Factories that run and repair their own six-axis robots need a replacement wrist gear box: a 50:1 reducer with a hollow output, sold without its motor. A stopped cell costs them more than the part. Their fitters therefore want to regrease it, turn the joint by hand with the power off, and take up wear without removing the output. It works in any attitude, in oil mist and coolant splash. Grease must reach neither the floor nor the cables that pass through the joint.

The arm's face takes six M8 screws, in two columns 148 mm apart and rows 44 mm apart, and two 8 mm dowels. The output axis lies parallel to that face, 100 mm from it. The next link fits a 62 mm spigot and eight M6 threads on a 77 mm circle. The arm's 750 W servo (2.4 N m rated, 7 N m peak, with brake) has a 90 mm square flange, an 80 mm spigot, four M6 screws on a 100 mm circle and a 14 × 30 mm shaft. It lies behind the arm's face, carried by the gear box alone.

The maker turns, mills, grinds, hobs, welds and works sheet, and buys castings, forgings, mouldings, extrusions, heat treatment and coatings.

| Target | Value |
|---|---|
| Volume | 400 a year |
| Output torque | 60 N m at 40 % duty, 120 N m peak |
| Output speed | 240°/s |
| Payload | 10 kg, 0.2 m off |
| Backlash | 4 arcmin at most, resettable |
| Cable passage through the output | 40 mm at least |
| Length along output axis | 165 mm at most |
| Width | flush with the arm, 170 mm |
| Motor room in the arm | 135 mm wide, centred on the output axis |
| Mass without motor | 11 kg at most |
| Housing temperature rise at rated duty | 40 K at most |
| Bearing life at rated duty | 6,000 h |
| Cost to make | EUR 1,500 |

---

**What the duty asks of the motor**

At 240°/s the output turns at 40 rpm, so the motor runs at 2,000 rpm. The rated output is 60 N m × 4.19 rad/s = 251 W. Without losses the motor would give 60 / 50 = 1.2 N m. It has 2.4, so the gearing and seals may waste about half. The payload's static moment is 10 × 9.81 × 0.2 = 20 N m, which leaves 40 N m of the rated torque for acceleration.

**Driving round a bundle of cables**

The motor lies in the arm, square to the output, and the cables occupy the middle of the joint. A hollow strain wave gear would still need a bevel pair to turn the corner, and would take a large share of the EUR 1,500.

A worm wheel has to surround the cables. A 56 mm bore, a 10 mm hub wall and a 6 mm bronze rim put its tooth roots at 44 mm radius and the worm's axis about 52 mm from the output axis. The bronze also wears, and the backlash returns.

I choose a hypoid set. The pinion passes over the face of a ring gear instead of beside it, so its axis can lie 38 mm from the output axis. Both members can be hardened steel.

Even at 38 mm, a motor set square to the arm's face would reach 38 + 45 = 83 mm from the centre line, and the room ends at 67.5. Turning the input axis by 7.5° brings the edge of the motor plate in to 62 mm. The worm's 52 mm would put it at about 76 mm at the same angle.

**A thin pinion with a thin neck**

The pinion is a single-start thread 16 mm across with a mean lead of 5.35 mm, against 50 teeth. At its 13.3 mm working diameter the lead angle is 7.3°. With a friction of 0.08 the efficiency is tan 7.3° / tan 11.9° = 0.61. The motor then gives 1.2 / 0.61 + 0.2 for seals and bearings = 2.2 N m. A 24 mm thread would drop the efficiency below 0.5 and ask for more than 2.4 N m.

The shaft also crosses the far side of the gear, whose tips stand 5.3 mm below its axis. Its neck is therefore 9.8 mm, which clears them by 0.4 mm. Bending there is estimated at 250 MPa at peak torque.

Thrust is 1.2 N m × 2π / 5.35 mm = 1.4 kN at rated torque and 2.8 kN at peak. Flank pressure is estimated at 1,310 MPa at peak, so both members are case-hardened 16MnCr5, lapped as a pair.

A gear generator and a thread grinder would not pay at 400 sets a year. The pinion is cylindrical, so a lathe can chase it, and the gear's flanks are ball-milled.

**Backlash set from outside**

The two flanks of the thread have leads of 5.25 and 5.45 mm, so the thread thickens toward the motor. Moving the pinion 1 mm toward the boss takes up 0.2 / 5.35 = 0.037 mm. A split shim under the pinion's bearing case sets that position. The nominal 0.03 mm of play is 0.03 / 5.35 × 7.2° = 2.4 arcmin.

**One bearing for the output**

At peak torque the pinion's 2.8 kN acts 34 mm above the middle of the output bearing and tilts it with 97 N m, well above the payload's 20. Two 16 mm bearings spread by 20 mm would lengthen the box from 146 to 182 mm. One crossed roller bearing, 90 × 130 × 16 and rated at 45.3 kN, does the work. The cable passage sets its size, not the load.

The retainer ring clamps the outer race and the output flange clamps the inner. Both stand 0.2 mm off their joint faces, so the screws' pull goes through the races without shims. The gear and its hub are one piece, 118 mm across, which passes the 121 mm opening behind the bearing.

**The pinion as a cartridge**

Two 30302 taper roller bearings stand back to back in a steel case and take thrust both ways. A ground spacer sets their preload. A floating 6802 ball bearing steadies the far end. Beyond it an 8 mm square lies in a small boss, where a fitter turns the joint with a socket once the brake is released. An acetal cap closes the boss.

The motor adapter clamps the case to the housing. It encloses a bellows coupling rated at 5 N m, 10 at peak.

**A casting with a wet room and a dry room**

Two rooms wider than their openings suit a cored casting, and 400 a year does not pay for a die-casting tool. The housing is sand cast in A356. Iron, at 2.7 times the density, would break the 11 kg limit. The nose has a radius of 89 mm, so the sides are milled to 170.

The gears run in extreme-pressure grease in the lower room. The nipple sits in a pocket facing the mesh. The outlet plug is at the floor on the opposite side, so fresh grease drives the old across the gear.

The cables enter the upper room through an 84 mm window above the motor, and are tied to two saddles. They go down a fixed steel pipe of 47 mm bore and out through the flange, and twist only beyond the saddles. A lip seal between the pipe and the gear's hub keeps them dry.

**Cut from bar and sheet, or bought**

The ring, adapter and filler are 6061. The filler closes the corner between the round ring and the arm's face. The flange, pipe, bearing case and spacer are C45. The flange and pipe have hardened, ground seal tracks. The cover and shims are laser cut. Bearings, seals, O-rings, coupling, nut and fasteners are standard parts.

**Assembly and service**

1. Lay the shim halves in the housing and push in the finished pinion cartridge. Fit the adapter; its screws pass through holes in the motor plate.
2. Push the ring gear, with the main bearing and pipe seal, in from the output end until it meshes.
3. Fit the retainer ring and its seal, put grease between the seal's two lips, then fit the flange, which enters through the seal on a 20° cone.
4. Fit the filler, pipe and saddles, then the nipple. Grease the box, then fit the plug and cover.
5. Clamp the coupling to the motor first, and to the pinion through a 14 mm port.
6. Each time the box goes on the arm, tie the cables with the cover off. Then lay sealant under the cover's rim, screw it down and fill its edge at the arm.

To reset the backlash, the fitter takes the box off the arm and the motor off the box. He removes the adapter's screws, draws the cartridge back 7 mm and changes the shim halves. The output stays in place.

**Check against the brief**

- Volume: met; no process needs a tool that 400 a year cannot carry.
- Torque: to be tested. Rated output needs 2.2 N m at the motor. At a friction of 0.11 it needs about 2.5, just over the rated 2.4, though for 40 % of the time. Peak needs up to about 4.7 of the 7 available.
- Speed: met, 240°/s at 2,000 rpm; the servo's 750 W at 2.4 N m mean about 3,000.
- Payload: met. Its 20 N m, the 97 from the pinion's thrust and up to 70 from the push of the sloping flanks (2.8 kN × tan 25° × 53 mm) tilt the output bearing with 187 at most, or 2 × 187 / 0.11 m = 3.4 kN on its rollers. With the 2.8 kN across the bearing and the 1.3 kN along it, that makes about 7 kN, against 45.3.
- Backlash: 2.4 arcmin nominal, to be tested after lapping. The shims give about 0.04 mm either way.
- Cable passage: met through the output, 47 mm. The way in from the window is only about 20 mm high, so the bundle must spread flat there, and no single cable or plug may be thicker. The cables also turn down into the pipe within 22 mm of height, so they must be thin and flexible. Whether the arm's cables are is still to be asked of the buyer; if not, the upper room must grow, for which the length limit leaves 19 mm.
- Length: met, 146 mm over the spigot.
- Width: met, 170 mm; the nipple lies below the surface.
- Motor room: met, but by 1.5 mm. The bearing case's 81 mm flange reaches 66 mm from the centre, against 67.5; the motor plate reaches 62.
- Mass: met by estimate, 9.4 kg.
- Temperature rise: to be tested. Losses average about 80 W at a friction of 0.08, and the estimated rise is just under 40 K; at 0.11 they reach about 105 W, which would pass the limit. If the friction measured on the first sets is above 0.08, the housing needs cooling ribs, which aren't in the model yet. The box is not for full torque without rest.
- Bearing life: 7,400 h estimated for the worse taper bearing, to be tested.
- Regreasing and hand turning: met on the arm, but the motor's brake must first be released from a supply of its own. The payload can then swing the joint down on the fitter, so a spring-return push button on a lead comes with the box. He wires it between that supply and the brake, which grips again when he lets go.
- Sealing: to be tested in every attitude, as is the grease fill that keeps the mesh fed there; its amount isn't set yet. A single lip at the output would stand bare to the splash, so that seal has a dust lip too, and the flange's 14 mm track carries both. The cover has no gasket and ends 0.5 mm short of the arm, so splash would run in on the cables. A tube of oil-proof sealant therefore comes with the box, and closes the cover's rim and that gap.
- Cost: not costed; quotes and machining times must be summed against the EUR 1,500 before release. The sand casting, bar stock, standard bearings and lathe-cut pinion serve it.
- Arm, link and motor interfaces: met as given.

Weak spots that stay open: the thin neck and its 0.4 mm clearance, and a pinion that must be straightened after hardening and ground true to its thread. Before release, the neck's fatigue must be worked out with the notches at its 1.5 mm fillets and the thread's 0.4 mm root, and so must its bend toward the gear at peak torque. The set locks itself only above a friction of 0.13, so the motor's brake must hold the arm. The grease room has no breather, so the pressure on its seals when warm has to be calculated, and one added if they can't bear it. The box has no end stops: the buyer must say what limits the joint's turn, or the cables wind up.

design.py (build123d, millimetres) builds the pieces and their assembly, and ends with product, the parts list, where each made piece names the folder of its shop programs. Its other words: bodies: what moves as one, the first standing still; joins: how the copies of a body hold; joints: a tree, each at 0 in the pose drawn; couples: gears, screws, belts and cables; order: each copy with the way it comes from, and how far; show: about six seconds of the product at work; stands: false if it is held, hung or bolted down; mounted: what a wall, door or bench holds; beside: lies by the product; part_of: the larger machine; yearly: how many are made in a year; spec: the ratings, loads, sizes and flows of such a product; tools: tool points with their payload. Part 1 of 2:

FILE: design.py
"""Robot joint gear box: a hollow output flange driven 50:1 by a high-ratio hypoid set, in a D-shaped casting."""

import functools
import math

from build123d import *


# ---------------------------------------------------------------- shop standards
PITCH = {4: 0.7, 5: 0.8, 6: 1, 8: 1.25, 10: 1}  # M10 is the fine thread of the vent plug
CLEAR = {4: 4.5, 5: 5.5, 6: 6.6}
CAP_HEAD = {4: (7, 3), 5: (8.5, 4), 6: (10, 5)}  # ISO 4762: head and key
DRILL_POINT = 140
EDGE = 0.5  # lead-in and broken edge
SLIP = 0.04  # off the diameter of a pilot
TIGHT = 0.02  # on the diameter of a press fit
BEARING_FIT = 0.01  # k5 to m5, under the pinion's bearings
DOWEL_PLAY = 0.1  # in the piece that slides onto two dowels
RING_PLAY = 0.1  # off the retainer ring's pilot
DOWEL_SPARE = 2  # drilled beyond the end of a dowel
REAM_STOCK = 0.2
HOLE_EDGE = 0.3  # countersink at the mouth of a hole
LEAD_IN = {12: 10.2, 14: 12, 55: 51.3, 100: 95}  # DIN 3760: a seal's track, and the small end of the cone that leads the lip onto it
LEAD_IN_ANGLE = 20
RELIEF_W, RELIEF_DEPTH = 1.6, 0.25  # grinding reliefs
GLAND = {1.5: (2, 1.15), 2: (2.7, 1.55)}  # O-ring cord: width and depth of its groove

# ---------------------------------------------------------------- heights on the output axis
FLANGE_Z = 4
RING_Z = 6
FILLER_Z = 8
BASE_Z = 22  # the housing's machined end
TOP_Z = 146

# ---------------------------------------------------------------- input axis
# Stations (_S) run along the pinion, from its point nearest the output axis toward the motor.
PINION_Z = 75
OFFSET = 38
SKEW = 7.5  # brings the motor inside the width of the arm
INPUT = Rot(0, 0, -SKEW) * Pos(-OFFSET, 0, PINION_Z) * Rot(-90, 0, 0)

# ---------------------------------------------------------------- bought units
MAIN_BORE, MAIN_OD, MAIN_B = 90, 130, 16  # crossed roller bearing
MAIN_Z, MAIN_SHOULDERS = 26, (98, 118)  # what may bear on its inner and its outer ring
CLAMP_GAP = 0.2  # the flange and the retainer ring bear on the races, and stand this far off their joint faces
TAPER_BORE, TAPER_OD, TAPER_T, TAPER_CONE_B, TAPER_CUP_B = 15, 42, 14.25, 13, 11  # ISO 355, 30302
NOSE_BORE, NOSE_OD, NOSE_B = 15, 24, 5  # ISO 15, 6802
OUTPUT_SEAL = (100, 120, 12)  # DIN 3760: shaft, bore, width
NOSE_SEAL = (12, 25, 7)
INPUT_SEAL = (14, 28, 7)
PIPE_SEAL = (55, 68, 8)
RING_ORING = (133, 1.5)  # bore, cord
FLANGE_ORING = (86, 1.5)
PIPE_ORING = (62, 2)
CASE_ORING = (47, 2)
NUT_D, NUT_H, NUT_PITCH = 25, 9, 1  # KMK 2, M15 x 1
CLIP_GROOVE, CLIP_SLOT, CLIP_T = 14.3, 1.1, 1  # DIN 471, 15 x 1
COUPLING_D, COUPLING_L, COUPLING_HUB = 34, 41, 12  # metal bellows between two clamp hubs
CLAMP_SCREW_AT = (11.5, 5)  # from the coupling's axis and from its end
SADDLE, SADDLE_BASE = (16, 11, 7), 2  # cable tie mount: length, width, height; under its screw

# ---------------------------------------------------------------- housing
NOSE_R = 89  # at the parting, which lies level with the pinion
DRAFT = 1  # both ways from the parting
SHOULDER_R = 17
WIDTH = 170
FLAT_Y = 100
BOSS_D, BOSS_S, BOSS_BLEND, BOSS_ROUND = 34, -88.5, 4, 1
RECESS_R, RECESS_DEPTH = 70, 3.5
COVER_SCREWS = [(0, -63.5), (-60, 77.5), (60, 77.5)]
WALL, CORE_R = 7, 5
MAIN_SEAT_D, LIP_D = MAIN_OD + 0.02, 121  # the main bearing's seat, in the middle of H7, and its shoulder
CHAMBER_Z = MAIN_Z + MAIN_B + WALL  # the grease chamber's floor; the shoulder under it takes the pull of the ring's screws
DECK_Z, FLOOR_Z, LEDGE_Z = 103, 112, 135  # the chamber's ceiling, and the cable room
BACK_Y, POST_X, POST_Y = 92, 62, 72  # inside of the flat wall and of its corner posts
BLOCK_S, BLOCK_HALF = 64, 48  # the block that carries the bearing case
NECK_D, NECK_S, INNER_BOSS_S = 21, -69, -58  # behind the seal in the boss
HATCH_R, HATCH_Y = 50, 85  # opening under the cover; its back wall stands 6 off the bearing case's seat
WINDOW_W, WINDOW_Z = 84, 121  # cable window in the flat side
PAD_R, PAD_Y, PAD_Z, PAD_STOCK = 44, 63, 116, 2.5  # seat of the pipe and the saddles; their blind holes end 3.5 over the grease
SADDLES = [(-12, 55), (12, 55)]  # the arm's cables are tied to these, so that they twist in the pipe only
NIPPLE_AT, NIPPLE_POCKET = (45, PINION_Z), (17, 11)  # y and z on the pinion's side, facing the mesh; width and depth
PLUG_AT = (10, CHAMBER_Z + 8)  # on the other side, at the chamber's floor: while it is out, fresh grease drives the old across the gear and out
SEAT_S, SEAT_D, SEAT_BORE_S = 90, 83, 58  # skew seat of the bearing case, and the end of its bore
MOUNT_X, MOUNT_Z, MOUNT_STEP = 74, 78, 44  # six M8 holes for the arm
MOUNT_HOLES = [(x, MOUNT_Z + k * MOUNT_STEP) for x in (-MOUNT_X, MOUNT_X) for k in (-1, 0, 1)]
MOUNT_DOWELS = [(x, MOUNT_Z - MOUNT_STEP / 2) for x in (-MOUNT_X, MOUNT_X)]  # both toward the output, so the box fits one way only
MOUNT_THREAD, MOUNT_DOWEL, MOUNT_DOWEL_IN = 16, (8, 20), 13
RING_THREAD, CASE_THREAD, FILLER_THREAD, COVER_THREAD, PAD_THREAD = 14.5, 17, 11, 9, 7.1

# ---------------------------------------------------------------- cover, ring and filler
COVER_T, COVER_GAP, COVER_SINK = 3.42, 0.5, 9
RING_D, RING_CHAMFER, RING_PCD, RING_SCREWS = 169, 2.5, 145, 8
RING_CBORE, CBORE_D = 8.5, 11
RING_LIP_D = 116  # behind the seal
FILLER_R, FILLER_Y, FILLER_ROUND, FILLER_CHAMFER = 85.5, 35, 5, 0.8
FILLER_SCREW, FILLER_SLOT, FILLER_SLOT_DEPTH = (-71.5, 56), 9.5, 7
FILLER_DOWELS, FILLER_DOWEL, FILLER_DOWEL_IN = [(-54, 87), (54, 87)], (6, 16), 9

# ---------------------------------------------------------------- output: flange, gear and pipe
OUTPUT_POSE = -2
SPIGOT_D, BORE_D = 62, 56
FLANGE_PCD, FLANGE_SCREWS, FLANGE_CBORE, FLANGE_THREAD, FLANGE_SINK = 77, 8, 8, 8.5, 7.6
HUB_Z, HUB_TOP_Z, HUB_THREAD = BASE_Z + CLAMP_GAP, 61.5, 12  # the ring gear's own hub
PIPE_SEAL_Z = 53
PIPE_BORE, PIPE_Z = 47, 51
PIPE_PILOT_D, PIPE_FLANGE_D, PIPE_FLANGE_T, PIPE_PCD, PIPE_SCREWS = 56, 86, 4, 76, 4
PIPE_MOUTH_R, PIPE_END_R = 3, 1.5  # the cables slide over both

# ---------------------------------------------------------------- hypoid set
# Both members are case-hardened steel, lapped as a pair, and the ring gear's flanks are generated from the pinion.
# The pinion's pitch surface is a cylinder instead of a cone, so that a lathe can chase it
TEETH = 50  # on a single-start, right-hand pinion
THREAD_D, THREAD_DEPTH, THREAD_S = 16, 3, (23, 50)  # thin, for a lead angle of 7.3 degrees
STEEP, SLACK = -1, 1  # the flanks toward the boss and toward the motor
FLANK_ANGLE = {STEEP: 10, SLACK: 25}  # the offset makes them unequal
LEAD = {STEEP: 5.25, SLACK: 5.45}  # the thread thickens toward the motor: 1 less of shim under the case takes up 0.037 of backlash
MESH_S, THREAD_LAND = 37, 2.1  # the crest that lies in the middle of the gear's face, and its width
CREST_CHAMFER, THREAD_ROOT_R = 0.25, 0.4
WORKING_DEPTH, GAP_CLEARANCE, GAP_ROOT_R = 2.7, 0.4, 0.8
BACKLASH = 0.03
CROWN, TIP_RELIEF = 0.012, 0.008  # off the gear's flanks at their ends, and at their tips and roots: no edge bears
GEAR_OD, GEAR_ID, GEAR_RIM_Z = 118, 94, 58
GEAR_TOP_Z = PINION_Z - THREAD_D / 2 + WORKING_DEPTH

# ---------------------------------------------------------------- pinion cartridge
SQUARE, SQUARE_S, SQUARE_L, SQUARE_POSE = 8, -85.5, 6, -34
NOSE_SEAL_S = -79
CENTRE_D = 3
NOSE_S, NOSE_SEAT_L, NOSE_COLLAR_D = -61, 7.5, 17  # the nose bearing's shoulder; its seat is larger than the seal's track
SHANK_D, SHANK_S, SHANK_R, COLLAR_D = 9.8, (-53, 53.5), 1.5, 21
TAPER_S, CUP_SHOULDER_L, CUP_SHOULDER_D = 58, 8, 36  # the first cone's back, and the case's shoulder between the cups
CUP_S = TAPER_S + TAPER_T  # the first cup's back
NUT_S = TAPER_S + 2 * TAPER_T + CUP_SHOULDER_L
PRELOAD = 0.02  # the inner spacer is picked from ground lengths, this much shorter than the gap between the mounted cones
INNER_SPACER_D = 18.5
CONE_GAP = CUP_SHOULDER_L + 2 * (TAPER_T - TAPER_CONE_B)
TRACK_S, STUB_D, SHAFT_END_S = (104, 114), 12, 130  # the input seal's track, and the end for the coupling
CASE_D, CASE_S, CASE_FLANGE_T, CASE_GROOVE_S = 50, 61, 6, 76
SHIM_T = 1.5  # sets the backlash from outside; stocked in the sheet gauges from 0.3 to 2.66
FOOT_D, FOOT_S = 81, 106  # the adapter's foot and the case's flange
CASE_PCD, CASE_SCREWS = 69, 6  # in line with the access holes in the adapter's plate

# ---------------------------------------------------------------- motor adapter and cap
TUBE_D, TUBE_BORE, TUBE_BLEND = 54, 40, 2
PLATE_S, PLATE_T, PLATE_W, PLATE_D = 154, 12, 90, 118
MOTOR_PCD, ACCESS_D = 100, 10.5
MOTOR_SPIGOT_D, MOTOR_SPIGOT_DEPTH, MOTOR_SHAFT_D = 80, 4, 14  # IEC 60072 flange FF100 and shaft end 14 x 30, as on a 750 W servo
PORT_D, PORT_S, PORT_SINK = 14, 124, 15
INPUT_SEAL_S, ADAPTER_LIP_D, ADAPTER_LIP_T = 113.5, 20, 2.5
CAP_T, CAP_PLUG = 2, 7
CAP_NECK_D, CAP_NECK = 28, 1  # holds the rim off the boss, so that a nail gets under it
CAP_SKIRT_D, CAP_BORE, CAP_BEAD_D, CAP_FINGERS, CAP_SLIT = 24.8, 22.5, 25.3, 8, 2
CAP_AT = (112, -20)


# ================================================================ helpers
def tan(degrees):
    return math.tan(math.radians(degrees))


def lead_in_length(track):
    return round((track - LEAD_IN[track]) / 2 / tan(LEAD_IN_ANGLE), 1)


def corner(section, k):
    """Corner k of a lathe section as (radius, z) points. A corner is (diameter, z), with its chamfer as a third size."""
    before, here, after = (Vector(section[i % len(section)][0] / 2, section[i % len(section)][1]) for i in (k - 1, k, k + 1))
    if len(section[k]) < 3:
        return [(here.X, here.Y)]
    return [tuple(here + (other - here).normalized() * section[k][2])[:2] for other in (before, after)]


def levelled(z0, *section):
    """A section that is given at the product's heights or stations, counted from the piece's own first face."""
    return [(d, z - z0, *rest) for d, z, *rest in section]


class Turned(BasePartObject):
    """A lathe section, revolved about z. rounds: {corner: radius}."""

    def __init__(self, section, rounds=None, mode=Mode.ADD):
        with BuildPart() as solid:
            with BuildSketch(Plane.XZ) as half:
                with BuildLine():
                    Polyline(*[p for k in range(len(section)) for p in corner(section, k)], close=True)
                make_face()
                for k, radius in (rounds or {}).items():
                    fillet(half.vertices().sort_by_distance((*corner(section, k)[0], 0))[0], radius)
            revolve(axis=Axis.Z)
        super().__init__(solid.part, mode=mode)


def drill_depth(size, thread):
    """Full-diameter depth of the tap drill under a thread of that depth."""
    return thread + 2.5 * PITCH[size]


def point_length(d):
    return d / 2 / tan(DRILL_POINT / 2)


class TappedHole(Turned):
    """A metric thread down from the current location, with its countersink and its tap drill."""

    def __init__(self, size, thread, sink=None):
        core, deep, sink = size - PITCH[size], drill_depth(size, thread), sink or size + 2 * HOLE_EDGE
        super().__init__([(0, 0), (sink, 0), (size, (size - sink) / 2), (size, -thread), (core, -thread), (core, -deep), (0, -deep - point_length(core))], mode=Mode.SUBTRACT)


class DowelHole(Turned):
    """A blind hole for a dowel that goes in so deep, reamed under size to hold it or over size to slide on it."""

    def __init__(self, d, depth, fit=-TIGHT):
        core, reamed, deep = d - REAM_STOCK, depth + DOWEL_SPARE / 2, depth + DOWEL_SPARE
        super().__init__([(0, 0), (d + 2 * HOLE_EDGE, 0), (d + fit, -HOLE_EDGE), (d + fit, -reamed), (core, -reamed), (core, -deep), (0, -deep - point_length(core))], mode=Mode.SUBTRACT)


class ScrewHole(Turned):
    """A counterbored clearance hole for an M6 cap screw."""

    def __init__(self, cbore, through):
        super().__init__([(0, 0), (CBORE_D + 2 * HOLE_EDGE, 0), (CBORE_D, -HOLE_EDGE), (CBORE_D, -cbore), (CLEAR[6], -cbore), (CLEAR[6], -through), (0, -through)], mode=Mode.SUBTRACT)


def gland_radii(oring):
    bore, cord = oring
    return (bore + cord - GLAND[cord][0]) / 2, (bore + cord + GLAND[cord][0]) / 2


class FaceGland(Turned):
    """The groove for an O-ring in a face, down from the current location; shallower by the gap to the face that shuts it."""

    def __init__(self, oring, gap=0):
        (inner, outer), deep = gland_radii(oring), GLAND[oring[1]][1] - gap
        super().__init__([(2 * inner, 0), (2 * outer, 0), (2 * outer, -deep), (2 * inner, -deep)], mode=Mode.SUBTRACT)


class DShape(BaseSketchObject):
    """Half a circle toward -y, run on straight to y = back."""

    def __init__(self, radius, back, mode=Mode.ADD):
        with BuildSketch() as outline:
            with BuildLine():
                ThreePointArc((-radius, 0), (0, -radius), (radius, 0))
                Polyline((radius, 0), (radius, back), (-radius, back), (-radius, 0))
            make_face()
        super().__init__(outline.sketch, mode=mode)


def station(s, way=1):
    """The plane across the pinion at station s, facing the motor (1) or the boss (-1)."""
    return Plane(INPUT * Pos(0, 0, s) * Rot(0 if way > 0 else 180, 0, 0))


def underside(z):
    return Plane(origin=(0, 0, z), x_dir=(1, 0, 0), z_dir=(0, 0, -1))


def side(way, at, depth=0):
    """The place (y, z) on the milled side toward -x or +x, facing out."""
    return Pos(way * (WIDTH / 2 - depth), *at) * Rot(0, 90 * way, 0)


def below(places, z):
    """Places (x, y) on a face that looks down."""
    return [Pos(x, y, z) * Rot(180, 0, 0) for x, y in places]


def bolt_circle(pcd, count, start=0):
    return [(pcd / 2 * math.cos(a), pcd / 2 * math.sin(a)) for a in (math.radians(start + 360 * k / count) for k in range(count))]


RING_HOLES = bolt_circle(RING_PCD, RING_SCREWS, 180 / RING_SCREWS)
JACK_HOLES = bolt_circle(RING_PCD, 2)
FLANGE_HOLES = bolt_circle(FLANGE_PCD, FLANGE_SCREWS, 180 / FLANGE_SCREWS)
LINK_HOLES = bolt_circle(FLANGE_PCD, FLANGE_SCREWS)
PIPE_HOLES = bolt_circle(PIPE_PCD, PIPE_SCREWS, 180 / PIPE_SCREWS)
CASE_HOLES = bolt_circle(CASE_PCD, CASE_SCREWS)
MOTOR_HOLES = bolt_circle(MOTOR_PCD, 4, 45)


# ================================================================ housing
@functools.cache
def housing_skin(base=BASE_Z, back=FLAT_Y):
    """The outside as it is moulded: drafted walls, the round shoulder and the blended boss."""
    with BuildSketch(Plane.XZ) as half:
        with BuildLine():
            Polyline((0, base), (NOSE_R - (PINION_Z - base) * tan(DRAFT), base), (NOSE_R, PINION_Z), (NOSE_R - (TOP_Z - PINION_Z) * tan(DRAFT), TOP_Z), (0, TOP_Z), close=True)
        make_face()
        fillet(half.vertices().group_by(Axis.Y)[-1].sort_by(Axis.X)[-1], SHOULDER_R)
    with BuildPart() as skin:
        revolve(half.sketch, axis=Axis.Z, revolution_arc=-180)
        extrude([half.sketch.face(), mirror(half.sketch, Plane.YZ, mode=Mode.PRIVATE).face()], amount=back, dir=(0, 1, 0))
        with BuildSketch(station(BOSS_S - 2 * BOSS_BLEND)):
            Circle(BOSS_D / 2)
        extrude(amount=BOSS_D)
        boss = skin.faces().filter_by(GeomType.CYLINDER).sort_by_distance(station(BOSS_S).origin)[0]
        fillet(boss.edges().filter_by(GeomType.BSPLINE), BOSS_BLEND)
    return skin.part


@functools.cache
def grease_chamber():
    """The cored room for the gears, round the bearing block, the corner post and the bosses of the nose bearing and the nipple."""
    with BuildPart() as room:
        with BuildSketch(Plane.XY.offset(CHAMBER_Z)) as plan:
            DShape(WIDTH / 2 - WALL, BACK_Y)
            with Locations((POST_X, POST_Y)):
                Rectangle(WIDTH, WIDTH, align=Align.MIN, mode=Mode.SUBTRACT)
            with Locations(Rot(0, 0, -SKEW) * Pos(BLOCK_HALF - OFFSET, BLOCK_S)):
                Rectangle(WIDTH, WIDTH, align=(Align.MAX, Align.MIN), mode=Mode.SUBTRACT)
            fillet(plan.vertices().filter_by(lambda v: v.Y > 1), CORE_R + 2)
        extrude(amount=DECK_Z - CHAMBER_Z)
        fillet(room.edges().group_by(Axis.Z)[0] + room.edges().group_by(Axis.Z)[-1], CORE_R)
        with Locations(station(INNER_BOSS_S, -1)):
            Turned([(0, 0), (BOSS_D + 2, 0), (BOSS_D + 2, BOSS_D), (0, BOSS_D)], mode=Mode.SUBTRACT)
        d, depth = NIPPLE_POCKET
        with Locations(side(-1, NIPPLE_AT, depth + WALL)):
            Turned([(0, 0), (d + WALL, 0), (d + WALL + 1.5 * depth, depth + 1), (0, depth + 1)], {1: CORE_R}, mode=Mode.SUBTRACT)
        fillet(room.edges(Select.LAST).group_by(Axis.X)[0], CORE_R - 2)
    return room.part


@functools.cache
def cable_room():
    """The cored, dry room under the cover, with its hatch and the raised seat on its floor."""
    with BuildPart() as hatch:
        with BuildSketch(Plane.XY.offset(FLOOR_Z)) as plan:
            DShape(HATCH_R, HATCH_Y)
            fillet(plan.vertices().group_by(Axis.Y)[-1], CORE_R + 2)
        extrude(amount=TOP_Z - FLOOR_Z)
        fillet(hatch.edges().group_by(Axis.Z)[0], CORE_R - 2)
    with BuildPart() as room:
        with BuildSketch(Plane.XY.offset(FLOOR_Z)) as plan:
            DShape(WIDTH / 2 - WALL, POST_Y)
            fillet(plan.vertices().group_by(Axis.Y)[-1], CORE_R + 2)
        extrude(amount=LEDGE_Z - FLOOR_Z)
        fillet(room.edges().group_by(Axis.Z)[0] + room.edges().group_by(Axis.Z)[-1], CORE_R)
        add(hatch.part)
        with BuildSketch(Plane.XY.offset(FLOOR_Z)) as plan:
            DShape(PAD_R, PAD_Y)
            fillet(plan.vertices().group_by(Axis.Y)[-1], CORE_R)
        extrude(amount=PAD_Z + PAD_STOCK - FLOOR_Z, mode=Mode.SUBTRACT)
        fillet(room.edges(Select.LAST).group_by(Axis.Z)[0], CORE_R - 2)
    return room.part


def make_housing():
    with BuildPart() as housing:
        add(housing_skin())
        Box(WIDTH, 4 * FLAT_Y, 4 * TOP_Z, mode=Mode.INTERSECT)  # the milled sides
        with Locations(station(BOSS_S, -1)):  # the boss's milled face and its round edge
            Turned([(0, 0), (BOSS_D + 3 * BOSS_BLEND, 0), (BOSS_D + 3 * BOSS_BLEND, 3 * BOSS_BLEND), (0, 3 * BOSS_BLEND)], mode=Mode.SUBTRACT)
        fillet(housing.faces().sort_by_distance(station(BOSS_S).origin)[0].edges(), BOSS_ROUND)
        add([grease_chamber(), cable_room()], mode=Mode.SUBTRACT)

        # Output end: the main bearing's seat, the ring's screws, the filler's screw and dowels.
        Turned([(0, BASE_Z), (MAIN_SEAT_D + 2 * EDGE, BASE_Z), (MAIN_SEAT_D, BASE_Z + EDGE), (MAIN_SEAT_D, MAIN_Z + MAIN_B), (LIP_D, MAIN_Z + MAIN_B),
                (LIP_D, CHAMBER_Z + 1), (0, CHAMBER_Z + 1)], mode=Mode.SUBTRACT)
        with Locations(underside(BASE_Z)):
            FaceGland(RING_ORING, CLAMP_GAP)
        with Locations(*below(RING_HOLES, BASE_Z)):
            TappedHole(6, RING_THREAD)
        with Locations(*below([FILLER_SCREW], BASE_Z)):
            TappedHole(5, FILLER_THREAD)
        with Locations(*below(FILLER_DOWELS, BASE_Z)):
            DowelHole(FILLER_DOWEL[0], FILLER_DOWEL_IN)

        # Cover end: the recess, the cable window, and the seat of the pipe and the saddles.
        with BuildSketch(Plane.XY.offset(TOP_Z)):
            DShape(RECESS_R, FLAT_Y)
        extrude(amount=-RECESS_DEPTH, mode=Mode.SUBTRACT)
        with Locations((0, POST_Y + CORE_R, WINDOW_Z)):
            Box(WINDOW_W, FLAT_Y, TOP_Z, align=(Align.CENTER, Align.MIN, Align.MIN), mode=Mode.SUBTRACT)
        with Locations(*[(x, y, TOP_Z - RECESS_DEPTH) for x, y in COVER_SCREWS]):
            TappedHole(4, COVER_THREAD)
        with BuildSketch(Plane.XY.offset(PAD_Z)):
            DShape(PAD_R + 1, PAD_Y + 1)
        extrude(amount=PAD_STOCK, mode=Mode.SUBTRACT)
        with Locations((0, 0, PAD_Z)):
            Turned([(0, 0), (PIPE_PILOT_D + 2 * EDGE, 0), (PIPE_PILOT_D, -EDGE), (PIPE_PILOT_D, DECK_Z - PAD_Z), (0, DECK_Z - PAD_Z)], mode=Mode.SUBTRACT)
            FaceGland(PIPE_ORING)
            with Locations(*PIPE_HOLES, *SADDLES):
                TappedHole(4, PAD_THREAD)

        # Milled sides: the grease nipple's pocket and the outlet
        d, depth = NIPPLE_POCKET
        with Locations(side(-1, NIPPLE_AT)):
            Turned([(0, 0), (d + 2 * EDGE, 0), (d, -EDGE), (d, -depth), (0, -depth)], mode=Mode.SUBTRACT)
            with Locations((0, 0, -depth)):
                TappedHole(6, WALL + 2)
        with Locations(side(1, PLUG_AT)):
            TappedHole(10, WALL + 2)

        # Flat side: the face that is bolted to the arm
        with Locations(*[Pos(x, FLAT_Y, z) * Rot(-90, 0, 0) for x, z in MOUNT_HOLES]):
            TappedHole(8, MOUNT_THREAD)
        with Locations(*[Pos(x, FLAT_Y, z) * Rot(-90, 0, 0) for x, z in MOUNT_DOWELS]):
            DowelHole(MOUNT_DOWEL[0], MOUNT_DOWEL_IN)

        # Input axis: the case's seat and bore, and in line with them the bores for the nose bearing and its seal.
        with Locations(INPUT):
            Turned([(0, FOOT_S), (SEAT_D, FOOT_S), (SEAT_D, SEAT_S), (CASE_D, SEAT_S, 2 * EDGE), (CASE_D, SEAT_BORE_S), (0, SEAT_BORE_S)], mode=Mode.SUBTRACT)
            Turned([(0, INNER_BOSS_S), (NOSE_OD + 2 * EDGE, INNER_BOSS_S), (NOSE_OD, INNER_BOSS_S - HOLE_EDGE), (NOSE_OD, NECK_S), (NECK_D, NECK_S),
                    (NECK_D, NOSE_SEAL_S + NOSE_SEAL[2]), (NOSE_SEAL[1], NOSE_SEAL_S + NOSE_SEAL[2]), (NOSE_SEAL[1], BOSS_S + EDGE),
                    (NOSE_SEAL[1] + 2 * EDGE, BOSS_S), (0, BOSS_S)], mode=Mode.SUBTRACT)
        with Locations(station(SEAT_S)), Locations(*CASE_HOLES):
            TappedHole(6, CASE_THREAD)
    return housing.part


def make_cover():
    with BuildPart() as cover:
        with BuildSketch():
            DShape(RECESS_R - COVER_GAP, FLAT_Y - COVER_GAP)
        extrude(amount=COVER_T)
        with Locations(*[(x, y, COVER_T) for x, y in COVER_SCREWS]):
            CounterSinkHole(CLEAR[4] / 2, COVER_SINK / 2, counter_sink_angle=90)
    return cover.part


OUTPUT_SEAL_Z = RING_Z + EDGE
RING_T = BASE_Z - CLAMP_GAP - RING_Z
RING_SECTION = levelled(
    RING_Z,
    (OUTPUT_SEAL[1], RING_Z, EDGE), (RING_D, RING_Z, RING_CHAMFER), (RING_D, RING_Z + RING_T, EDGE), (MAIN_OD - RING_PLAY, RING_Z + RING_T), (MAIN_OD - RING_PLAY, MAIN_Z, EDGE),
    (RING_LIP_D, MAIN_Z, 1), (RING_LIP_D, OUTPUT_SEAL_Z + OUTPUT_SEAL[2]), (OUTPUT_SEAL[1], OUTPUT_SEAL_Z + OUTPUT_SEAL[2]))


def make_retainer_ring():
    with BuildPart() as ring:
        Turned(RING_SECTION)
        with Locations(*below(RING_HOLES, 0)):
            ScrewHole(RING_CBORE, RING_T)
        with Locations(*below(JACK_HOLES, 0)):  # two screws in these push the ring off
            TappedHole(6, RING_T + 2)
    return ring.part


FILLER_T = BASE_Z - FILLER_Z


def make_filler():
    with BuildPart() as filler:
        with BuildSketch() as plan:
            with Locations((0, FILLER_Y)):
                Rectangle(WIDTH, FLAT_Y - FILLER_Y, align=(Align.CENTER, Align.MIN))
            Circle(FILLER_R, mode=Mode.SUBTRACT)
        extrude(amount=FILLER_T)
        fillet(filler.edges().filter_by(Axis.Y).group_by(Axis.Z)[0], FILLER_ROUND)
        with BuildSketch() as pocket:  # the screw's pocket runs out toward the ring
            SlotCenterPoint((FILLER_SCREW[0] + FILLER_SLOT, FILLER_SCREW[1]), FILLER_SCREW, FILLER_SLOT)
        extrude(amount=FILLER_SLOT_DEPTH, mode=Mode.SUBTRACT)

        # The chamfers of the outer face fade out over its rounded ends.
        extrude(offset(pocket.sketch, EDGE, mode=Mode.PRIVATE), amount=EDGE, taper=45, mode=Mode.SUBTRACT)
        Turned([(0, 0), (2 * (FILLER_R + FILLER_CHAMFER), 0), (2 * FILLER_R, FILLER_CHAMFER), (0, FILLER_CHAMFER)], mode=Mode.SUBTRACT)
        with BuildSketch(Plane.YZ), Locations((FILLER_Y, 0), (FLAT_Y, 0)):
            RegularPolygon(FILLER_CHAMFER, 4)
        extrude(amount=WIDTH, both=True, mode=Mode.SUBTRACT)
        with Locations((*FILLER_SCREW, FILLER_T)):
            Hole(CLEAR[5] / 2)
        with Locations(*[(x, y, FILLER_T) for x, y in FILLER_DOWELS]):
            DowelHole(FILLER_DOWEL[0], FILLER_DOWEL[1] - FILLER_DOWEL_IN, DOWEL_PLAY)
    return filler.part


# ================================================================ output
FLANGE_SECTION = [  # it goes in through the seal, with the cone at its inner end leading
    (BORE_D, 0, EDGE), (SPIGOT_D, 0, EDGE), (SPIGOT_D, FLANGE_Z), (OUTPUT_SEAL[0], FLANGE_Z, 1), (OUTPUT_SEAL[0], MAIN_Z - lead_in_length(OUTPUT_SEAL[0])),
    (LEAD_IN[OUTPUT_SEAL[0]], MAIN_Z), (MAIN_BORE, MAIN_Z, EDGE), (MAIN_BORE, BASE_Z), (BORE_D, BASE_Z, EDGE)]


def make_output_flange():
    with BuildPart() as flange:
        Turned(FLANGE_SECTION, {2: 0.8})
        with Locations(*below(FLANGE_HOLES, FLANGE_Z)):
            ScrewHole(FLANGE_CBORE, BASE_Z - FLANGE_Z)
        with Locations(*below(LINK_HOLES, FLANGE_Z)):  # for the next link
            TappedHole(6, FLANGE_THREAD, FLANGE_SINK)
        with Locations((0, 0, BASE_Z)):
            FaceGland(FLANGE_ORING, CLAMP_GAP)
    return flange.part


def thread_flank(flank, turns, depth):
    """Station of a flank of the pinion's thread, at a depth under the crest, so many turns on from the middle of the mesh."""
    return MESH_S + turns * LEAD[flank] + flank * (THREAD_LAND / 2 + depth * tan(FLANK_ANGLE[flank]))


def gap_flank(flank, turns, depth):
    """The same for the gear's flank, in the upright plane through the pinion's axis: clear of all that the thread sweeps as the two roll."""
    s, under = thread_flank(flank, turns, depth), THREAD_D / 2 - depth

    def overlap(roll):
        turn = math.tau * roll / TEETH
        across, along = OFFSET * (1 - math.cos(turn)) - s * math.sin(turn), s * math.cos(turn) - OFFSET * math.sin(turn)
        return flank * (thread_flank(flank, turns - roll - math.atan2(across, under) / math.tau, THREAD_D / 2 - math.hypot(across, under)) - along)

    for _ in range(3):
        s += flank * max(overlap(k / 50) for k in range(-50, 51))
    lengthwise = (4 * math.hypot(OFFSET, s) - GEAR_OD - GEAR_ID) / (GEAR_OD - GEAR_ID)  # -1 to 1 over the face
    return s + flank * (BACKLASH / 2 + CROWN * lengthwise**2 + TIP_RELIEF * (2 * depth / WORKING_DEPTH - 1) ** 2)


def gap_plane(turns):
    """That plane, as it lies on the gear when the first gap has come to this turn of the thread: x is the station, y the depth under the crest."""
    turn = Rot(0, 0, 360 * turns / TEETH - SKEW - OUTPUT_POSE)
    return Plane(turn * Plane.YZ.location * Pos(0, PINION_Z - THREAD_D / 2 - HUB_Z, -OFFSET))


GAP_TURNS = [k / 2 for k in range(-5, 6)]  # from inside the rim to outside it
RACE_TOP_Z = MAIN_Z + MAIN_B
GEAR_SECTION = levelled(
    HUB_Z,
    (BORE_D, HUB_Z, EDGE), (MAIN_BORE - SLIP, HUB_Z, EDGE), (MAIN_BORE - SLIP, MAIN_Z), (MAIN_BORE + TIGHT, MAIN_Z + EDGE), (MAIN_BORE + TIGHT, RACE_TOP_Z),
    (MAIN_SHOULDERS[0], RACE_TOP_Z), (MAIN_SHOULDERS[0], RACE_TOP_Z + 2), (GEAR_OD, GEAR_RIM_Z), (GEAR_OD, GEAR_TOP_Z), (GEAR_ID, GEAR_TOP_Z),
    (GEAR_ID, HUB_TOP_Z), (PIPE_SEAL[1], HUB_TOP_Z, EDGE), (PIPE_SEAL[1], PIPE_SEAL_Z), (BORE_D, PIPE_SEAL_Z))
GEAR_ROUNDS = {10: 1.5}
GEAR_RELIEF = (RACE_TOP_Z - HUB_Z - RELIEF_W, RACE_TOP_Z - HUB_Z, MAIN_BORE - 2 * RELIEF_DEPTH)  # from, to, diameter


def make_ring_gear():
    """One piece with its hub, so that no joint lies between the teeth and the main bearing."""
    # The flanks are ball-milled instead of cut on a gear generator
    depths = (-GAP_CLEARANCE, WORKING_DEPTH / 2, WORKING_DEPTH + 0.2)
    with BuildPart() as gap:
        for turns in GAP_TURNS:
            steep, slack = ([(gap_flank(flank, turns, depth), depth) for depth in depths] for flank in (STEEP, SLACK))
            with BuildSketch(gap_plane(turns)) as section:
                with BuildLine():
                    ThreePointArc(*steep)
                    Line(steep[-1], slack[-1])
                    ThreePointArc(*slack[::-1])
                    Line(slack[0], steep[0])
                make_face()
                fillet(section.vertices().group_by(Axis.Y)[0], GAP_ROOT_R)
        loft()
    start, end, d = GEAR_RELIEF
    with BuildPart() as gear:
        Turned(GEAR_SECTION, GEAR_ROUNDS)
        Turned([(d, start), (GEAR_OD, start), (GEAR_OD, end), (d, end)], mode=Mode.SUBTRACT)
        with Locations(*below(FLANGE_HOLES, 0)):
            TappedHole(6, HUB_THREAD)
        with PolarLocations(0, TEETH):
            add(gap.part, mode=Mode.SUBTRACT)
    return gear.part


PIPE_TOP_Z = PAD_Z + PIPE_FLANGE_T
PIPE_SECTION = levelled(
    PIPE_Z,
    (PIPE_BORE, PIPE_Z), (LEAD_IN[PIPE_SEAL[0]], PIPE_Z), (PIPE_SEAL[0], PIPE_Z + lead_in_length(PIPE_SEAL[0])), (PIPE_SEAL[0], DECK_Z - 2), (PIPE_PILOT_D - SLIP, DECK_Z),
    (PIPE_PILOT_D - SLIP, PAD_Z), (PIPE_FLANGE_D, PAD_Z, EDGE), (PIPE_FLANGE_D, PIPE_TOP_Z, EDGE), (PIPE_BORE, PIPE_TOP_Z))
PIPE_ROUNDS = {0: PIPE_END_R, 1: 0.5, 5: 0.4, 8: PIPE_MOUTH_R}


def make_cable_pipe():
    """Stands still in the gear's hub and keeps the grease out of the cables' way."""
    with BuildPart() as pipe:
        Turned(PIPE_SECTION, PIPE_ROUNDS)
        with Locations(*[(x, y, PIPE_TOP_Z - PIPE_Z) for x, y in PIPE_HOLES]):
            Hole(CLEAR[4] / 2, PIPE_FLANGE_T)
    return pipe.part


# ================================================================ input
CLIP_S = NOSE_S - NOSE_B - CLIP_T
CENTRE_DEPTH = CENTRE_D / 2 / tan(30)
NOSE_CONE_S = SQUARE_S + SQUARE_L
SHAFT_SECTION = [  # the origin is station 0
    (0, SQUARE_S + CENTRE_DEPTH), (CENTRE_D, SQUARE_S), (LEAD_IN[NOSE_SEAL[0]], SQUARE_S, 0.3), (LEAD_IN[NOSE_SEAL[0]], NOSE_CONE_S),  # the square; the seal's cone lies behind it
    (NOSE_SEAL[0], NOSE_CONE_S + lead_in_length(NOSE_SEAL[0])), (NOSE_SEAL[0], NOSE_S - NOSE_SEAT_L - 1.5), (NOSE_BORE + BEARING_FIT, NOSE_S - NOSE_SEAT_L),
    (NOSE_BORE + BEARING_FIT, NOSE_S), (NOSE_COLLAR_D, NOSE_S), (NOSE_COLLAR_D, NOSE_S + 2), (SHANK_D, SHANK_S[0]),  # nose bearing, shank
    (SHANK_D, THREAD_S[0]), (THREAD_D, THREAD_S[0] + THREAD_DEPTH), (THREAD_D, THREAD_S[1] - THREAD_DEPTH), (SHANK_D, THREAD_S[1]),  # thread
    (SHANK_D, SHANK_S[1]), (COLLAR_D, TAPER_S - 1), (COLLAR_D, TAPER_S, 0.3), (TAPER_BORE + BEARING_FIT, TAPER_S), (TAPER_BORE + BEARING_FIT, NUT_S - 1),  # taper bearings
    (TAPER_BORE, NUT_S - EDGE), (TAPER_BORE, TRACK_S[0] - EDGE), (INPUT_SEAL[0], TRACK_S[0]), (INPUT_SEAL[0], TRACK_S[1]),  # nut, input seal
    (STUB_D - BEARING_FIT, TRACK_S[1] + lead_in_length(INPUT_SEAL[0])), (STUB_D - BEARING_FIT, SHAFT_END_S, EDGE), (CENTRE_D, SHAFT_END_S), (0, SHAFT_END_S - CENTRE_DEPTH)]
SHAFT_ROUNDS = {k: SHANK_R for k in (10, 11, 14, 15)}
SHAFT_GROOVES = [  # from, to, diameter
    (CLIP_S + CLIP_T - CLIP_SLOT, CLIP_S + CLIP_T, CLIP_GROOVE),
    (NOSE_S - RELIEF_W, NOSE_S, NOSE_BORE - 2 * RELIEF_DEPTH),
    (TAPER_S, TAPER_S + RELIEF_W, TAPER_BORE - 2 * RELIEF_DEPTH)]
GROOVE_TURNS = range(-4, 2)


def groove_wall(flank, turns, depth):
    """The groove runs between the slack flank of one turn and the steep flank of the next."""
    return thread_flank(flank, turns + (flank == STEEP), depth)


def groove_section(turns):
    """The groove on the side of the mesh, +y, with the crests' chamfers and the round corners of its root."""
    over = 0.2
    with BuildSketch(Plane.YZ) as section:
        walls = [[(THREAD_D / 2 + over, groove_wall(flank, turns, CREST_CHAMFER) - flank * (CREST_CHAMFER + over)),
                  *[(THREAD_D / 2 - depth, groove_wall(flank, turns, depth)) for depth in (CREST_CHAMFER, THREAD_DEPTH)]] for flank in (SLACK, STEEP)]
        with BuildLine():
            Polyline(*walls[0], *walls[1][::-1], close=True)
        make_face()
        fillet(section.vertices().group_by(Axis.X)[0], THREAD_ROOT_R)
    return section.sketch


def make_pinion_shaft():
    # After hardening it is straightened, and its journals are ground true to the flanks, which are then lapped with the gear.
    lead = (LEAD[STEEP] + LEAD[SLACK]) / 2
    with BuildPart() as shaft:
        Turned(SHAFT_SECTION, SHAFT_ROUNDS)
        for turns in GROOVE_TURNS:
            helix = Rot(0, 0, 90) * Pos(0, 0, MESH_S + (turns + 0.5) * lead) * Edge.make_helix(lead, lead, THREAD_D / 2)
            sweep([groove_section(turns), groove_section(turns + 1)], path=helix, multisection=True, is_frenet=True, mode=Mode.SUBTRACT)
        for start, end, d in SHAFT_GROOVES:
            Turned([(d, start), (THREAD_D, start), (THREAD_D, end), (d, end)], mode=Mode.SUBTRACT)
        with BuildSketch(Plane.XY.offset(SQUARE_S)):  # takes an 8 mm square socket, to turn the joint by hand
            Circle(NOSE_BORE)
            Rectangle(SQUARE, SQUARE, rotation=SQUARE_POSE, mode=Mode.SUBTRACT)
        extrude(amount=SQUARE_L, mode=Mode.SUBTRACT)
    return shaft.part


CASE_SEAT_S = SEAT_S + SHIM_T
CASE_TOP_S = CASE_SEAT_S + CASE_FLANGE_T
CASE_SECTION = levelled(
    CASE_S,
    (TAPER_OD, CASE_S, EDGE), (CASE_D - SLIP, CASE_S, 2 * EDGE), (CASE_D - SLIP, CASE_SEAT_S), (FOOT_D, CASE_SEAT_S, EDGE), (FOOT_D, CASE_TOP_S, EDGE),
    (TAPER_OD, CASE_TOP_S, EDGE), (TAPER_OD, CUP_S + CUP_SHOULDER_L), (CUP_SHOULDER_D, CUP_S + CUP_SHOULDER_L), (CUP_SHOULDER_D, CUP_S), (TAPER_OD, CUP_S))
CASE_GROOVE = (CASE_GROOVE_S - CASE_S - GLAND[2][0] / 2, CASE_GROOVE_S - CASE_S + GLAND[2][0] / 2, CASE_ORING[0])


def make_bearing_case():
    start, end, d = CASE_GROOVE
    with BuildPart() as case:
        Turned(CASE_SECTION)
        Turned([(d, start), (CASE_D, start), (CASE_D, end), (d, end)], mode=Mode.SUBTRACT)
        with Locations((0, 0, CASE_TOP_S - CASE_S)):
            FaceGland(CASE_ORING)
            with Locations(*CASE_HOLES):
                Hole(CLEAR[6] / 2, CASE_FLANGE_T)
    return case.part


SHIM_BORE, SHIM_SPLIT = CASE_D + 1, 1
SHIM_HOLES = [(x, y) for x, y in CASE_HOLES if x > 0]


def make_case_shim():
    """Half a ring. With the adapter's screws out and the cartridge drawn back 7, both halves come out sideways; the gears stay in mesh."""
    with BuildPart() as shim:
        with BuildSketch():
            Circle(FOOT_D / 2)
            Circle(SHIM_BORE / 2, mode=Mode.SUBTRACT)
            with Locations((SHIM_SPLIT / 2, 0)):
                Rectangle(FOOT_D, FOOT_D + 1, align=(Align.MAX, Align.CENTER), mode=Mode.SUBTRACT)
            with Locations(*SHIM_HOLES):
                Circle(CLEAR[6] / 2, mode=Mode.SUBTRACT)
        extrude(amount=SHIM_T)
    return shim.part


INNER_SPACER_SECTION = [(TAPER_BORE + 0.1, 0), (INNER_SPACER_D, 0, 0.3), (INNER_SPACER_D, CONE_GAP - PRELOAD, 0.3), (TAPER_BORE + 0.1, CONE_GAP - PRELOAD)]


def make_inner_spacer():
    with BuildPart() as spacer:
        Turned(INNER_SPACER_SECTION)
    return spacer.part


ADAPTER_S = CASE_TOP_S - 3  # its spigot centres it in the case and stands clear of the bearing
MOTOR_S = PLATE_S + PLATE_T
ADAPTER_SECTION = levelled(
    ADAPTER_S,
    (CUP_SHOULDER_D, ADAPTER_S), (TAPER_OD - SLIP, ADAPTER_S, 0.3), (TAPER_OD - SLIP, CASE_TOP_S), (FOOT_D, CASE_TOP_S, EDGE), (FOOT_D, FOOT_S),
    (TUBE_D, FOOT_S), (TUBE_D, PLATE_S), (PLATE_D, PLATE_S), (PLATE_D, MOTOR_S, EDGE), (MOTOR_SPIGOT_D, MOTOR_S, EDGE), (MOTOR_SPIGOT_D, MOTOR_S - MOTOR_SPIGOT_DEPTH),
    (TUBE_BORE, MOTOR_S - MOTOR_SPIGOT_DEPTH, EDGE), (TUBE_BORE, INPUT_SEAL_S + ADAPTER_LIP_T), (ADAPTER_LIP_D, INPUT_SEAL_S + ADAPTER_LIP_T),
    (ADAPTER_LIP_D, INPUT_SEAL_S), (INPUT_SEAL[1], INPUT_SEAL_S), (INPUT_SEAL[1], INPUT_SEAL_S - INPUT_SEAL[2] - EDGE), (CUP_SHOULDER_D, TRACK_S[0] - 2))
ADAPTER_ROUNDS = {5: TUBE_BLEND, 6: TUBE_BLEND}


def make_motor_adapter():
    with BuildPart() as adapter:
        Turned(ADAPTER_SECTION, ADAPTER_ROUNDS)
        Box(PLATE_W, PLATE_W, 2 * MOTOR_S, mode=Mode.INTERSECT)
        with Locations((0, 0, MOTOR_S - ADAPTER_S)):
            with Locations(*MOTOR_HOLES):
                TappedHole(6, PLATE_T + 2)
            with Locations(*CASE_HOLES):  # the hex key reaches the foot's screws through these
                Hole(ACCESS_D / 2, PLATE_T + TUBE_BLEND)
        with Locations(*[(x, y, FOOT_S - ADAPTER_S) for x, y in CASE_HOLES]):
            Hole(CLEAR[6] / 2, FOOT_S - CASE_TOP_S)
        with Locations(Pos(0, TUBE_D / 2, PORT_S - ADAPTER_S) * Rot(-90, 0, 0)):  # port to the coupling's clamp screw
            CounterSinkHole(PORT_D / 2, PORT_SINK / 2, TUBE_D / 2, counter_sink_angle=90)
    return adapter.part


CAP_H = CAP_PLUG + CAP_NECK + CAP_T
CAP_SECTION = [
    (0, CAP_PLUG), (CAP_BORE, CAP_PLUG), (CAP_BORE, 0), (CAP_BEAD_D - 1, 0), (CAP_BEAD_D, 1.2), (CAP_BEAD_D, 1.6), (CAP_SKIRT_D, 2.6), (CAP_SKIRT_D, CAP_PLUG),
    (CAP_NECK_D, CAP_PLUG), (CAP_NECK_D, CAP_PLUG + CAP_NECK), (BOSS_D, CAP_PLUG + CAP_NECK), (BOSS_D, CAP_H, 0.8), (0, CAP_H)]


def make_boss_cap():
    """Delivered loose. Pushed into the boss, its beaded fingers spring in by 0.15 and hold it."""
    with BuildPart() as cap:
        Turned(CAP_SECTION)
        with PolarLocations(CAP_SKIRT_D / 2, CAP_FINGERS):
            Box(3 * CAP_SLIT, CAP_SLIT, CAP_PLUG, align=(Align.CENTER, Align.CENTER, Align.MIN), mode=Mode.SUBTRACT)
    return cap.part


# ================================================================ bought parts
MAIN_PITCH_D, MAIN_ROLLER = 110, 4.5  # the rollers' circle, and half a roller's diagonal
RING_GAP = 0.5


def make_main_bearing_outer_ring():
    inner, middle = MAIN_PITCH_D + RING_GAP, MAIN_B / 2
    with BuildPart() as ring:
        Turned([(inner, 0), (MAIN_OD, 0, 0.8), (MAIN_OD, MAIN_B, 0.8), (inner, MAIN_B), (inner, middle + MAIN_ROLLER), (inner + 2 * MAIN_ROLLER, middle), (inner, middle - MAIN_ROLLER)])
    return ring.part


def make_main_bearing_inner_ring():
    outer, middle = MAIN_PITCH_D - RING_GAP, MAIN_B / 2
    with BuildPart() as ring:  # the row of crossed rollers is one ridge on this ring
        Turned([(MAIN_BORE, 0, 0.8), (outer, 0), (outer, middle - MAIN_ROLLER), (MAIN_PITCH_D, middle - MAIN_ROLLER), (MAIN_PITCH_D + 2 * MAIN_ROLLER, middle),
                (MAIN_PITCH_D, middle + MAIN_ROLLER), (outer, middle + MAIN_ROLLER), (outer, MAIN_B), (MAIN_BORE, MAIN_B, 0.8)])
    return ring.part


TAPER_ROLLER, TAPER_ROLLERS = 6.3, 12
TAPER_RACE, TAPER_LEAN = 10.6, 8.7  # the cup's raceway and the rollers, in degrees from the axis
TAPER_PITCH_R = (TAPER_BORE + TAPER_OD) / 4
TAPER_APEX = TAPER_T - 0.53 * TAPER_CONE_B - TAPER_PITCH_R / tan(TAPER_LEAN)  # where the cones meet
TAPER_REACH = TAPER_PITCH_R / math.sin(math.radians(TAPER_LEAN))  # from there to a roller's middle


def make_taper_bearing_cup():
    race = [2 * (0.04 + (z - TAPER_APEX) * tan(TAPER_RACE)) for z in (0, TAPER_CUP_B)]
    with BuildPart() as cup:
        Turned([(race[0], 0), (TAPER_OD, 0), (TAPER_OD, TAPER_CUP_B, 0.3), (race[1], TAPER_CUP_B)], {1: 1})
    return cup.part

def make_taper_bearing_cone():
    half, long, front = TAPER_RACE - TAPER_LEAN, 0.68 * TAPER_CONE_B, TAPER_T - TAPER_CONE_B
    low, high = TAPER_T - 0.87 * TAPER_CONE_B, TAPER_T - 0.19 * TAPER_CONE_B  # the raceway lies between two ribs
    d_low, d_high = (2 * ((z - TAPER_APEX) * tan(TAPER_LEAN - half) + 0.05) for z in (low, high))
    cage, flare = TAPER_PITCH_R + 0.2 * TAPER_ROLLER, 0.41 * TAPER_CONE_B * tan(TAPER_LEAN)
    with BuildPart() as cone:
        with Locations((0, 0, (low + high) / 2)):
            Cone(cage - flare, cage + flare, 0.82 * TAPER_CONE_B)
            Cone(cage - flare - 0.12 * TAPER_ROLLER, cage + flare - 0.12 * TAPER_ROLLER, 0.82 * TAPER_CONE_B, mode=Mode.SUBTRACT)
        with Locations(*[Rot(0, 0, 360 * k / TAPER_ROLLERS) * Pos(0, 0, TAPER_APEX) * Rot(0, TAPER_LEAN, 0) * Pos(0, 0, TAPER_REACH) for k in range(TAPER_ROLLERS)]):
            Cone((TAPER_REACH - long / 2) * tan(half), (TAPER_REACH + long / 2) * tan(half), long)
        Turned([(TAPER_BORE, front), (d_low + 0.24 * TAPER_ROLLER, front), (d_low + 0.24 * TAPER_ROLLER, low), (d_low, low), (d_high, high),
                (d_high + 0.7 * TAPER_ROLLER, high), (d_high + 0.7 * TAPER_ROLLER, TAPER_T), (TAPER_BORE, TAPER_T)], {7: 1})
    return cone.part


def make_nose_bearing_inner_ring():
    with BuildPart() as ring:
        Turned([(NOSE_BORE, 0, 0.3), (17.9, 0), (17.9, NOSE_B), (NOSE_BORE, NOSE_B, 0.3)])
    return ring.part


def make_nose_bearing_outer_ring():
    with BuildPart() as ring:  # with its balls and shields
        Turned([(18.1, 0.3), (21.8, 0.3), (21.8, 0), (NOSE_OD, 0, 0.3), (NOSE_OD, NOSE_B, 0.3), (21.8, NOSE_B), (21.8, NOSE_B - 0.3), (18.1, NOSE_B - 0.3)])
    return ring.part


def make_lip_seal(d, od, w, dust_lip=False):
    """DIN 3760 A, or AS with a dust lip. The air side lies on z = 0; the lips are drawn as they sit on their shaft."""
    r, h = d / 2, (od - d) / 2
    shell = [(0.93, 0), (1, 0.1), (1, 0.9), (0.93, 1), (0.76, 1), (0.72, 0.95), (0.72, 0.28)]
    lip = [(0.3, 0.28), (0.25, 0.42), (0.3, 0.56), (0.3, 0.76), (0.36, 0.8), (0.36, 0.88), (0.3, 0.95), (0.23, 0.95), (0, 0.72), (0.205, 0.28), (0.22, 0)]
    if dust_lip:
        lip[-1:] = [(0, 0.04), (0.04, 0), (0.22, 0.12), (0.22, 0)]
    with BuildPart() as seal:
        with BuildSketch(Plane.XZ):
            with BuildLine():
                Polyline(*[(r + a * h, b * w) for a, b in shell], *[(r + a * w, b * w) for a, b in lip], close=True)
            make_face()
            with Locations((r + 0.34 * w, 0.66 * w)):
                Circle(0.07 * w)  # the garter spring
        revolve(axis=Axis.Z)
    return seal.part


def make_o_ring(bore, cord):
    with BuildPart() as ring:
        Torus((bore + cord) / 2, cord / 2)
    return ring.part


def hex_socket(top, across, depth):
    with BuildSketch(Plane.XY.offset(top)) as socket:
        RegularPolygon(across / 2, 6, major_radius=False)
    return extrude(socket.sketch, amount=-depth, mode=Mode.PRIVATE)


def make_cap_screw(d, length):
    head, key = CAP_HEAD[d]
    with BuildPart() as screw:
        Turned([(0, -length), (d, -length, 0.1 * d), (d, 0), (head, 0), (head, d, 0.08 * d), (0, d)])
        add(hex_socket(d, key, 0.55 * d), mode=Mode.SUBTRACT)
    return screw.part


def make_cover_screw():
    with BuildPart() as screw:  # ISO 10642 M4 x 10
        Turned([(0, -10), (4, -10, 0.4), (4, -2.48), (8.96, 0), (0, 0)])
        add(hex_socket(0, 2.5, 1.8), mode=Mode.SUBTRACT)
    return screw.part


def make_button_screw(length):
    with BuildPart() as screw:  # ISO 7380 M4
        with BuildSketch(Plane.XZ):
            with BuildLine():
                Polyline((1.55, 2.2), (0, 2.2), (0, -length), (1.55, -length), (2, 0.45 - length), (2, 0), (3.8, 0), (3.8, 0.35))
                RadiusArc((1.55, 2.2), (3.8, 0.35), 4.2)
            make_face()
        revolve(axis=Axis.Z)
        add(hex_socket(2.2, 2.5, 1.3), mode=Mode.SUBTRACT)
    return screw.part


def make_dowel(d, length):
    with BuildPart() as pin:
        Turned([(0, 0), (0.89 * d, 0), (d, 0.2 * d), (d, length, 0.08 * d), (0, length)])
    return pin.part


def make_bearing_nut():
    with BuildPart() as nut:  # its locking screw and insert are left out
        Turned([(TAPER_BORE, 0), (NUT_D - 4, 0), (NUT_D, 1), (NUT_D, NUT_H, EDGE), (TAPER_BORE, NUT_H)])
        with PolarLocations(NUT_D / 2, 4):  # slots for the hook spanner
            Box(4, 4, 2 * NUT_H, mode=Mode.SUBTRACT)
    return nut.part


def make_circlip():
    inner, lug, band, gap, wide, hole = CLIP_GROOVE / 2, 3.6, 2.2, 3.3, 3.4, 1.7
    across = (gap + wide) / 2
    with BuildPart() as clip:
        with BuildSketch():
            with Locations((0, 0.2 * band)):
                Circle(inner + 0.8 * band)
            with Locations((-across, -0.6 * inner), (across, -0.6 * inner)):
                Rectangle(wide, inner + lug, align=(Align.CENTER, Align.MAX))
            Circle(inner + lug, mode=Mode.INTERSECT)
            Circle(inner, mode=Mode.SUBTRACT)
            Rectangle(gap, inner + 2 * lug, align=(Align.CENTER, Align.MAX), mode=Mode.SUBTRACT)
            with Locations(*[(x, -math.sqrt((inner + lug - hole) ** 2 - across**2)) for x in (-across, across)]):
                Circle(hole / 2, mode=Mode.SUBTRACT)
        extrude(amount=CLIP_T)
    return clip.part


def make_coupling():
    """The pinion's hub stands on z = 0. Each hub is slit and drawn shut by its own M4 screw; the bellows' wall is drawn solid"""
    (across, up), waves, far = CLAMP_SCREW_AT, 5, COUPLING_L - COUPLING_HUB
    pitch = (far - COUPLING_HUB) / waves
    with BuildPart() as coupling:
        Turned([(STUB_D, 0, 0.3), (COUPLING_D, 0, EDGE), (COUPLING_D, COUPLING_HUB), (24, COUPLING_HUB), (24, far), (COUPLING_D, far), (COUPLING_D, COUPLING_L, EDGE),
                (MOTOR_SHAFT_D, COUPLING_L, EDGE), (MOTOR_SHAFT_D, far), (22, far), (22, COUPLING_HUB), (STUB_D, COUPLING_HUB)])
        with Locations(*[(0, 0, COUPLING_HUB + (k + 0.5) * pitch) for k in range(waves)]):
            Turned([(23, -1), (COUPLING_D - 2, -1), (COUPLING_D - 2, 1), (23, 1)], {1: 0.9, 2: 0.9})
        for end in (Location(), Pos(0, 0, COUPLING_L) * Rot(180, 0, 0)):
            with Locations(end):
                Box(COUPLING_D, 1, 2 * up, align=(Align.MIN, Align.CENTER, Align.MIN), mode=Mode.SUBTRACT)
                with Locations((0, 0, 2 * up)):
                    Box(COUPLING_D, COUPLING_D, 0.8, align=(Align.MIN, Align.CENTER, Align.MIN), mode=Mode.SUBTRACT)
                with Locations(Pos(across, 3.5, up) * Rot(-90, 0, 0)):
                    Cylinder(3.9, COUPLING_D, align=(Align.CENTER, Align.CENTER, Align.MIN), mode=Mode.SUBTRACT)
                    add(make_cap_screw(4, 10))
    return coupling.part


def make_saddle():
    length, width, height = SADDLE
    with BuildPart() as saddle:  # the cables lie along y in its hollow; the tie passes along x, over the screw's head
        Box(length, width, height, align=(Align.CENTER, Align.CENTER, Align.MIN))
        fillet(saddle.edges().filter_by(Axis.Z), 2)
        with BuildSketch(Plane.XZ), Locations((0, height + 2 * length - 0.8)):
            Circle(2 * length)
        extrude(amount=width, both=True, mode=Mode.SUBTRACT)
        with Locations((0, 0, 4.7)):
            Box(2 * length, 5.2, 1.4, mode=Mode.SUBTRACT)
        with Locations((0, 0, height)):
            CounterBoreHole(CLEAR[4] / 2, 4, height - SADDLE_BASE)
    return saddle.part


NIPPLE_THREAD, PLUG_L = 5.5, 8


def make_grease_nipple():
    with BuildPart() as nipple:  # DIN 71412 A
        Turned([(2.5, -NIPPLE_THREAD), (6, -NIPPLE_THREAD, 0.6), (6, 3), (4.9, 4.4), (4.9, 5.8), (6.5, 6.8), (6.5, 7.9), (3.2, 10.5), (2, 10.5), (2, 10), (0, 10), (0, 3), (2.5, 3)])
        with BuildSketch():
            RegularPolygon(3.5, 6, major_radius=False, rotation=30)
            Circle(2, mode=Mode.SUBTRACT)
        extrude(amount=3)
    return nipple.part


def make_vent_plug():
    with BuildPart() as plug:  # DIN 906; its taper is left out
        Turned([(0, -PLUG_L), (10, -PLUG_L, 0.6), (10, 0, 0.6), (0, 0)])
        add(hex_socket(0, 5, 4), mode=Mode.SUBTRACT)
    return plug.part


# ================================================================ assembly
OUTPUT = Rot(0, 0, OUTPUT_POSE)
FLIP = Rot(180, 0, 0)
COUPLING_S = PORT_S - CLAMP_SCREW_AT[1]
COUPLING_POSE = -90  # with the pinion turned 120 degrees on, a hex key reaches its clamp screw through the port


def at(s):
    return INPUT * Pos(0, 0, s)


def sunk(oring, gap=0):
    """How far under its face an O-ring's middle lies."""
    return GLAND[oring[1]][1] - gap - oring[1] / 2


if __name__ == "__main__":
    m6x20, m6x30, m4x10, m4x8 = make_cap_screw(6, 20), make_cap_screw(6, 30), make_button_screw(10), make_button_screw(8)
    cover_screw, case_o_ring, case_shim, saddle = make_cover_screw(), make_o_ring(*CASE_ORING), make_case_shim(), make_saddle()
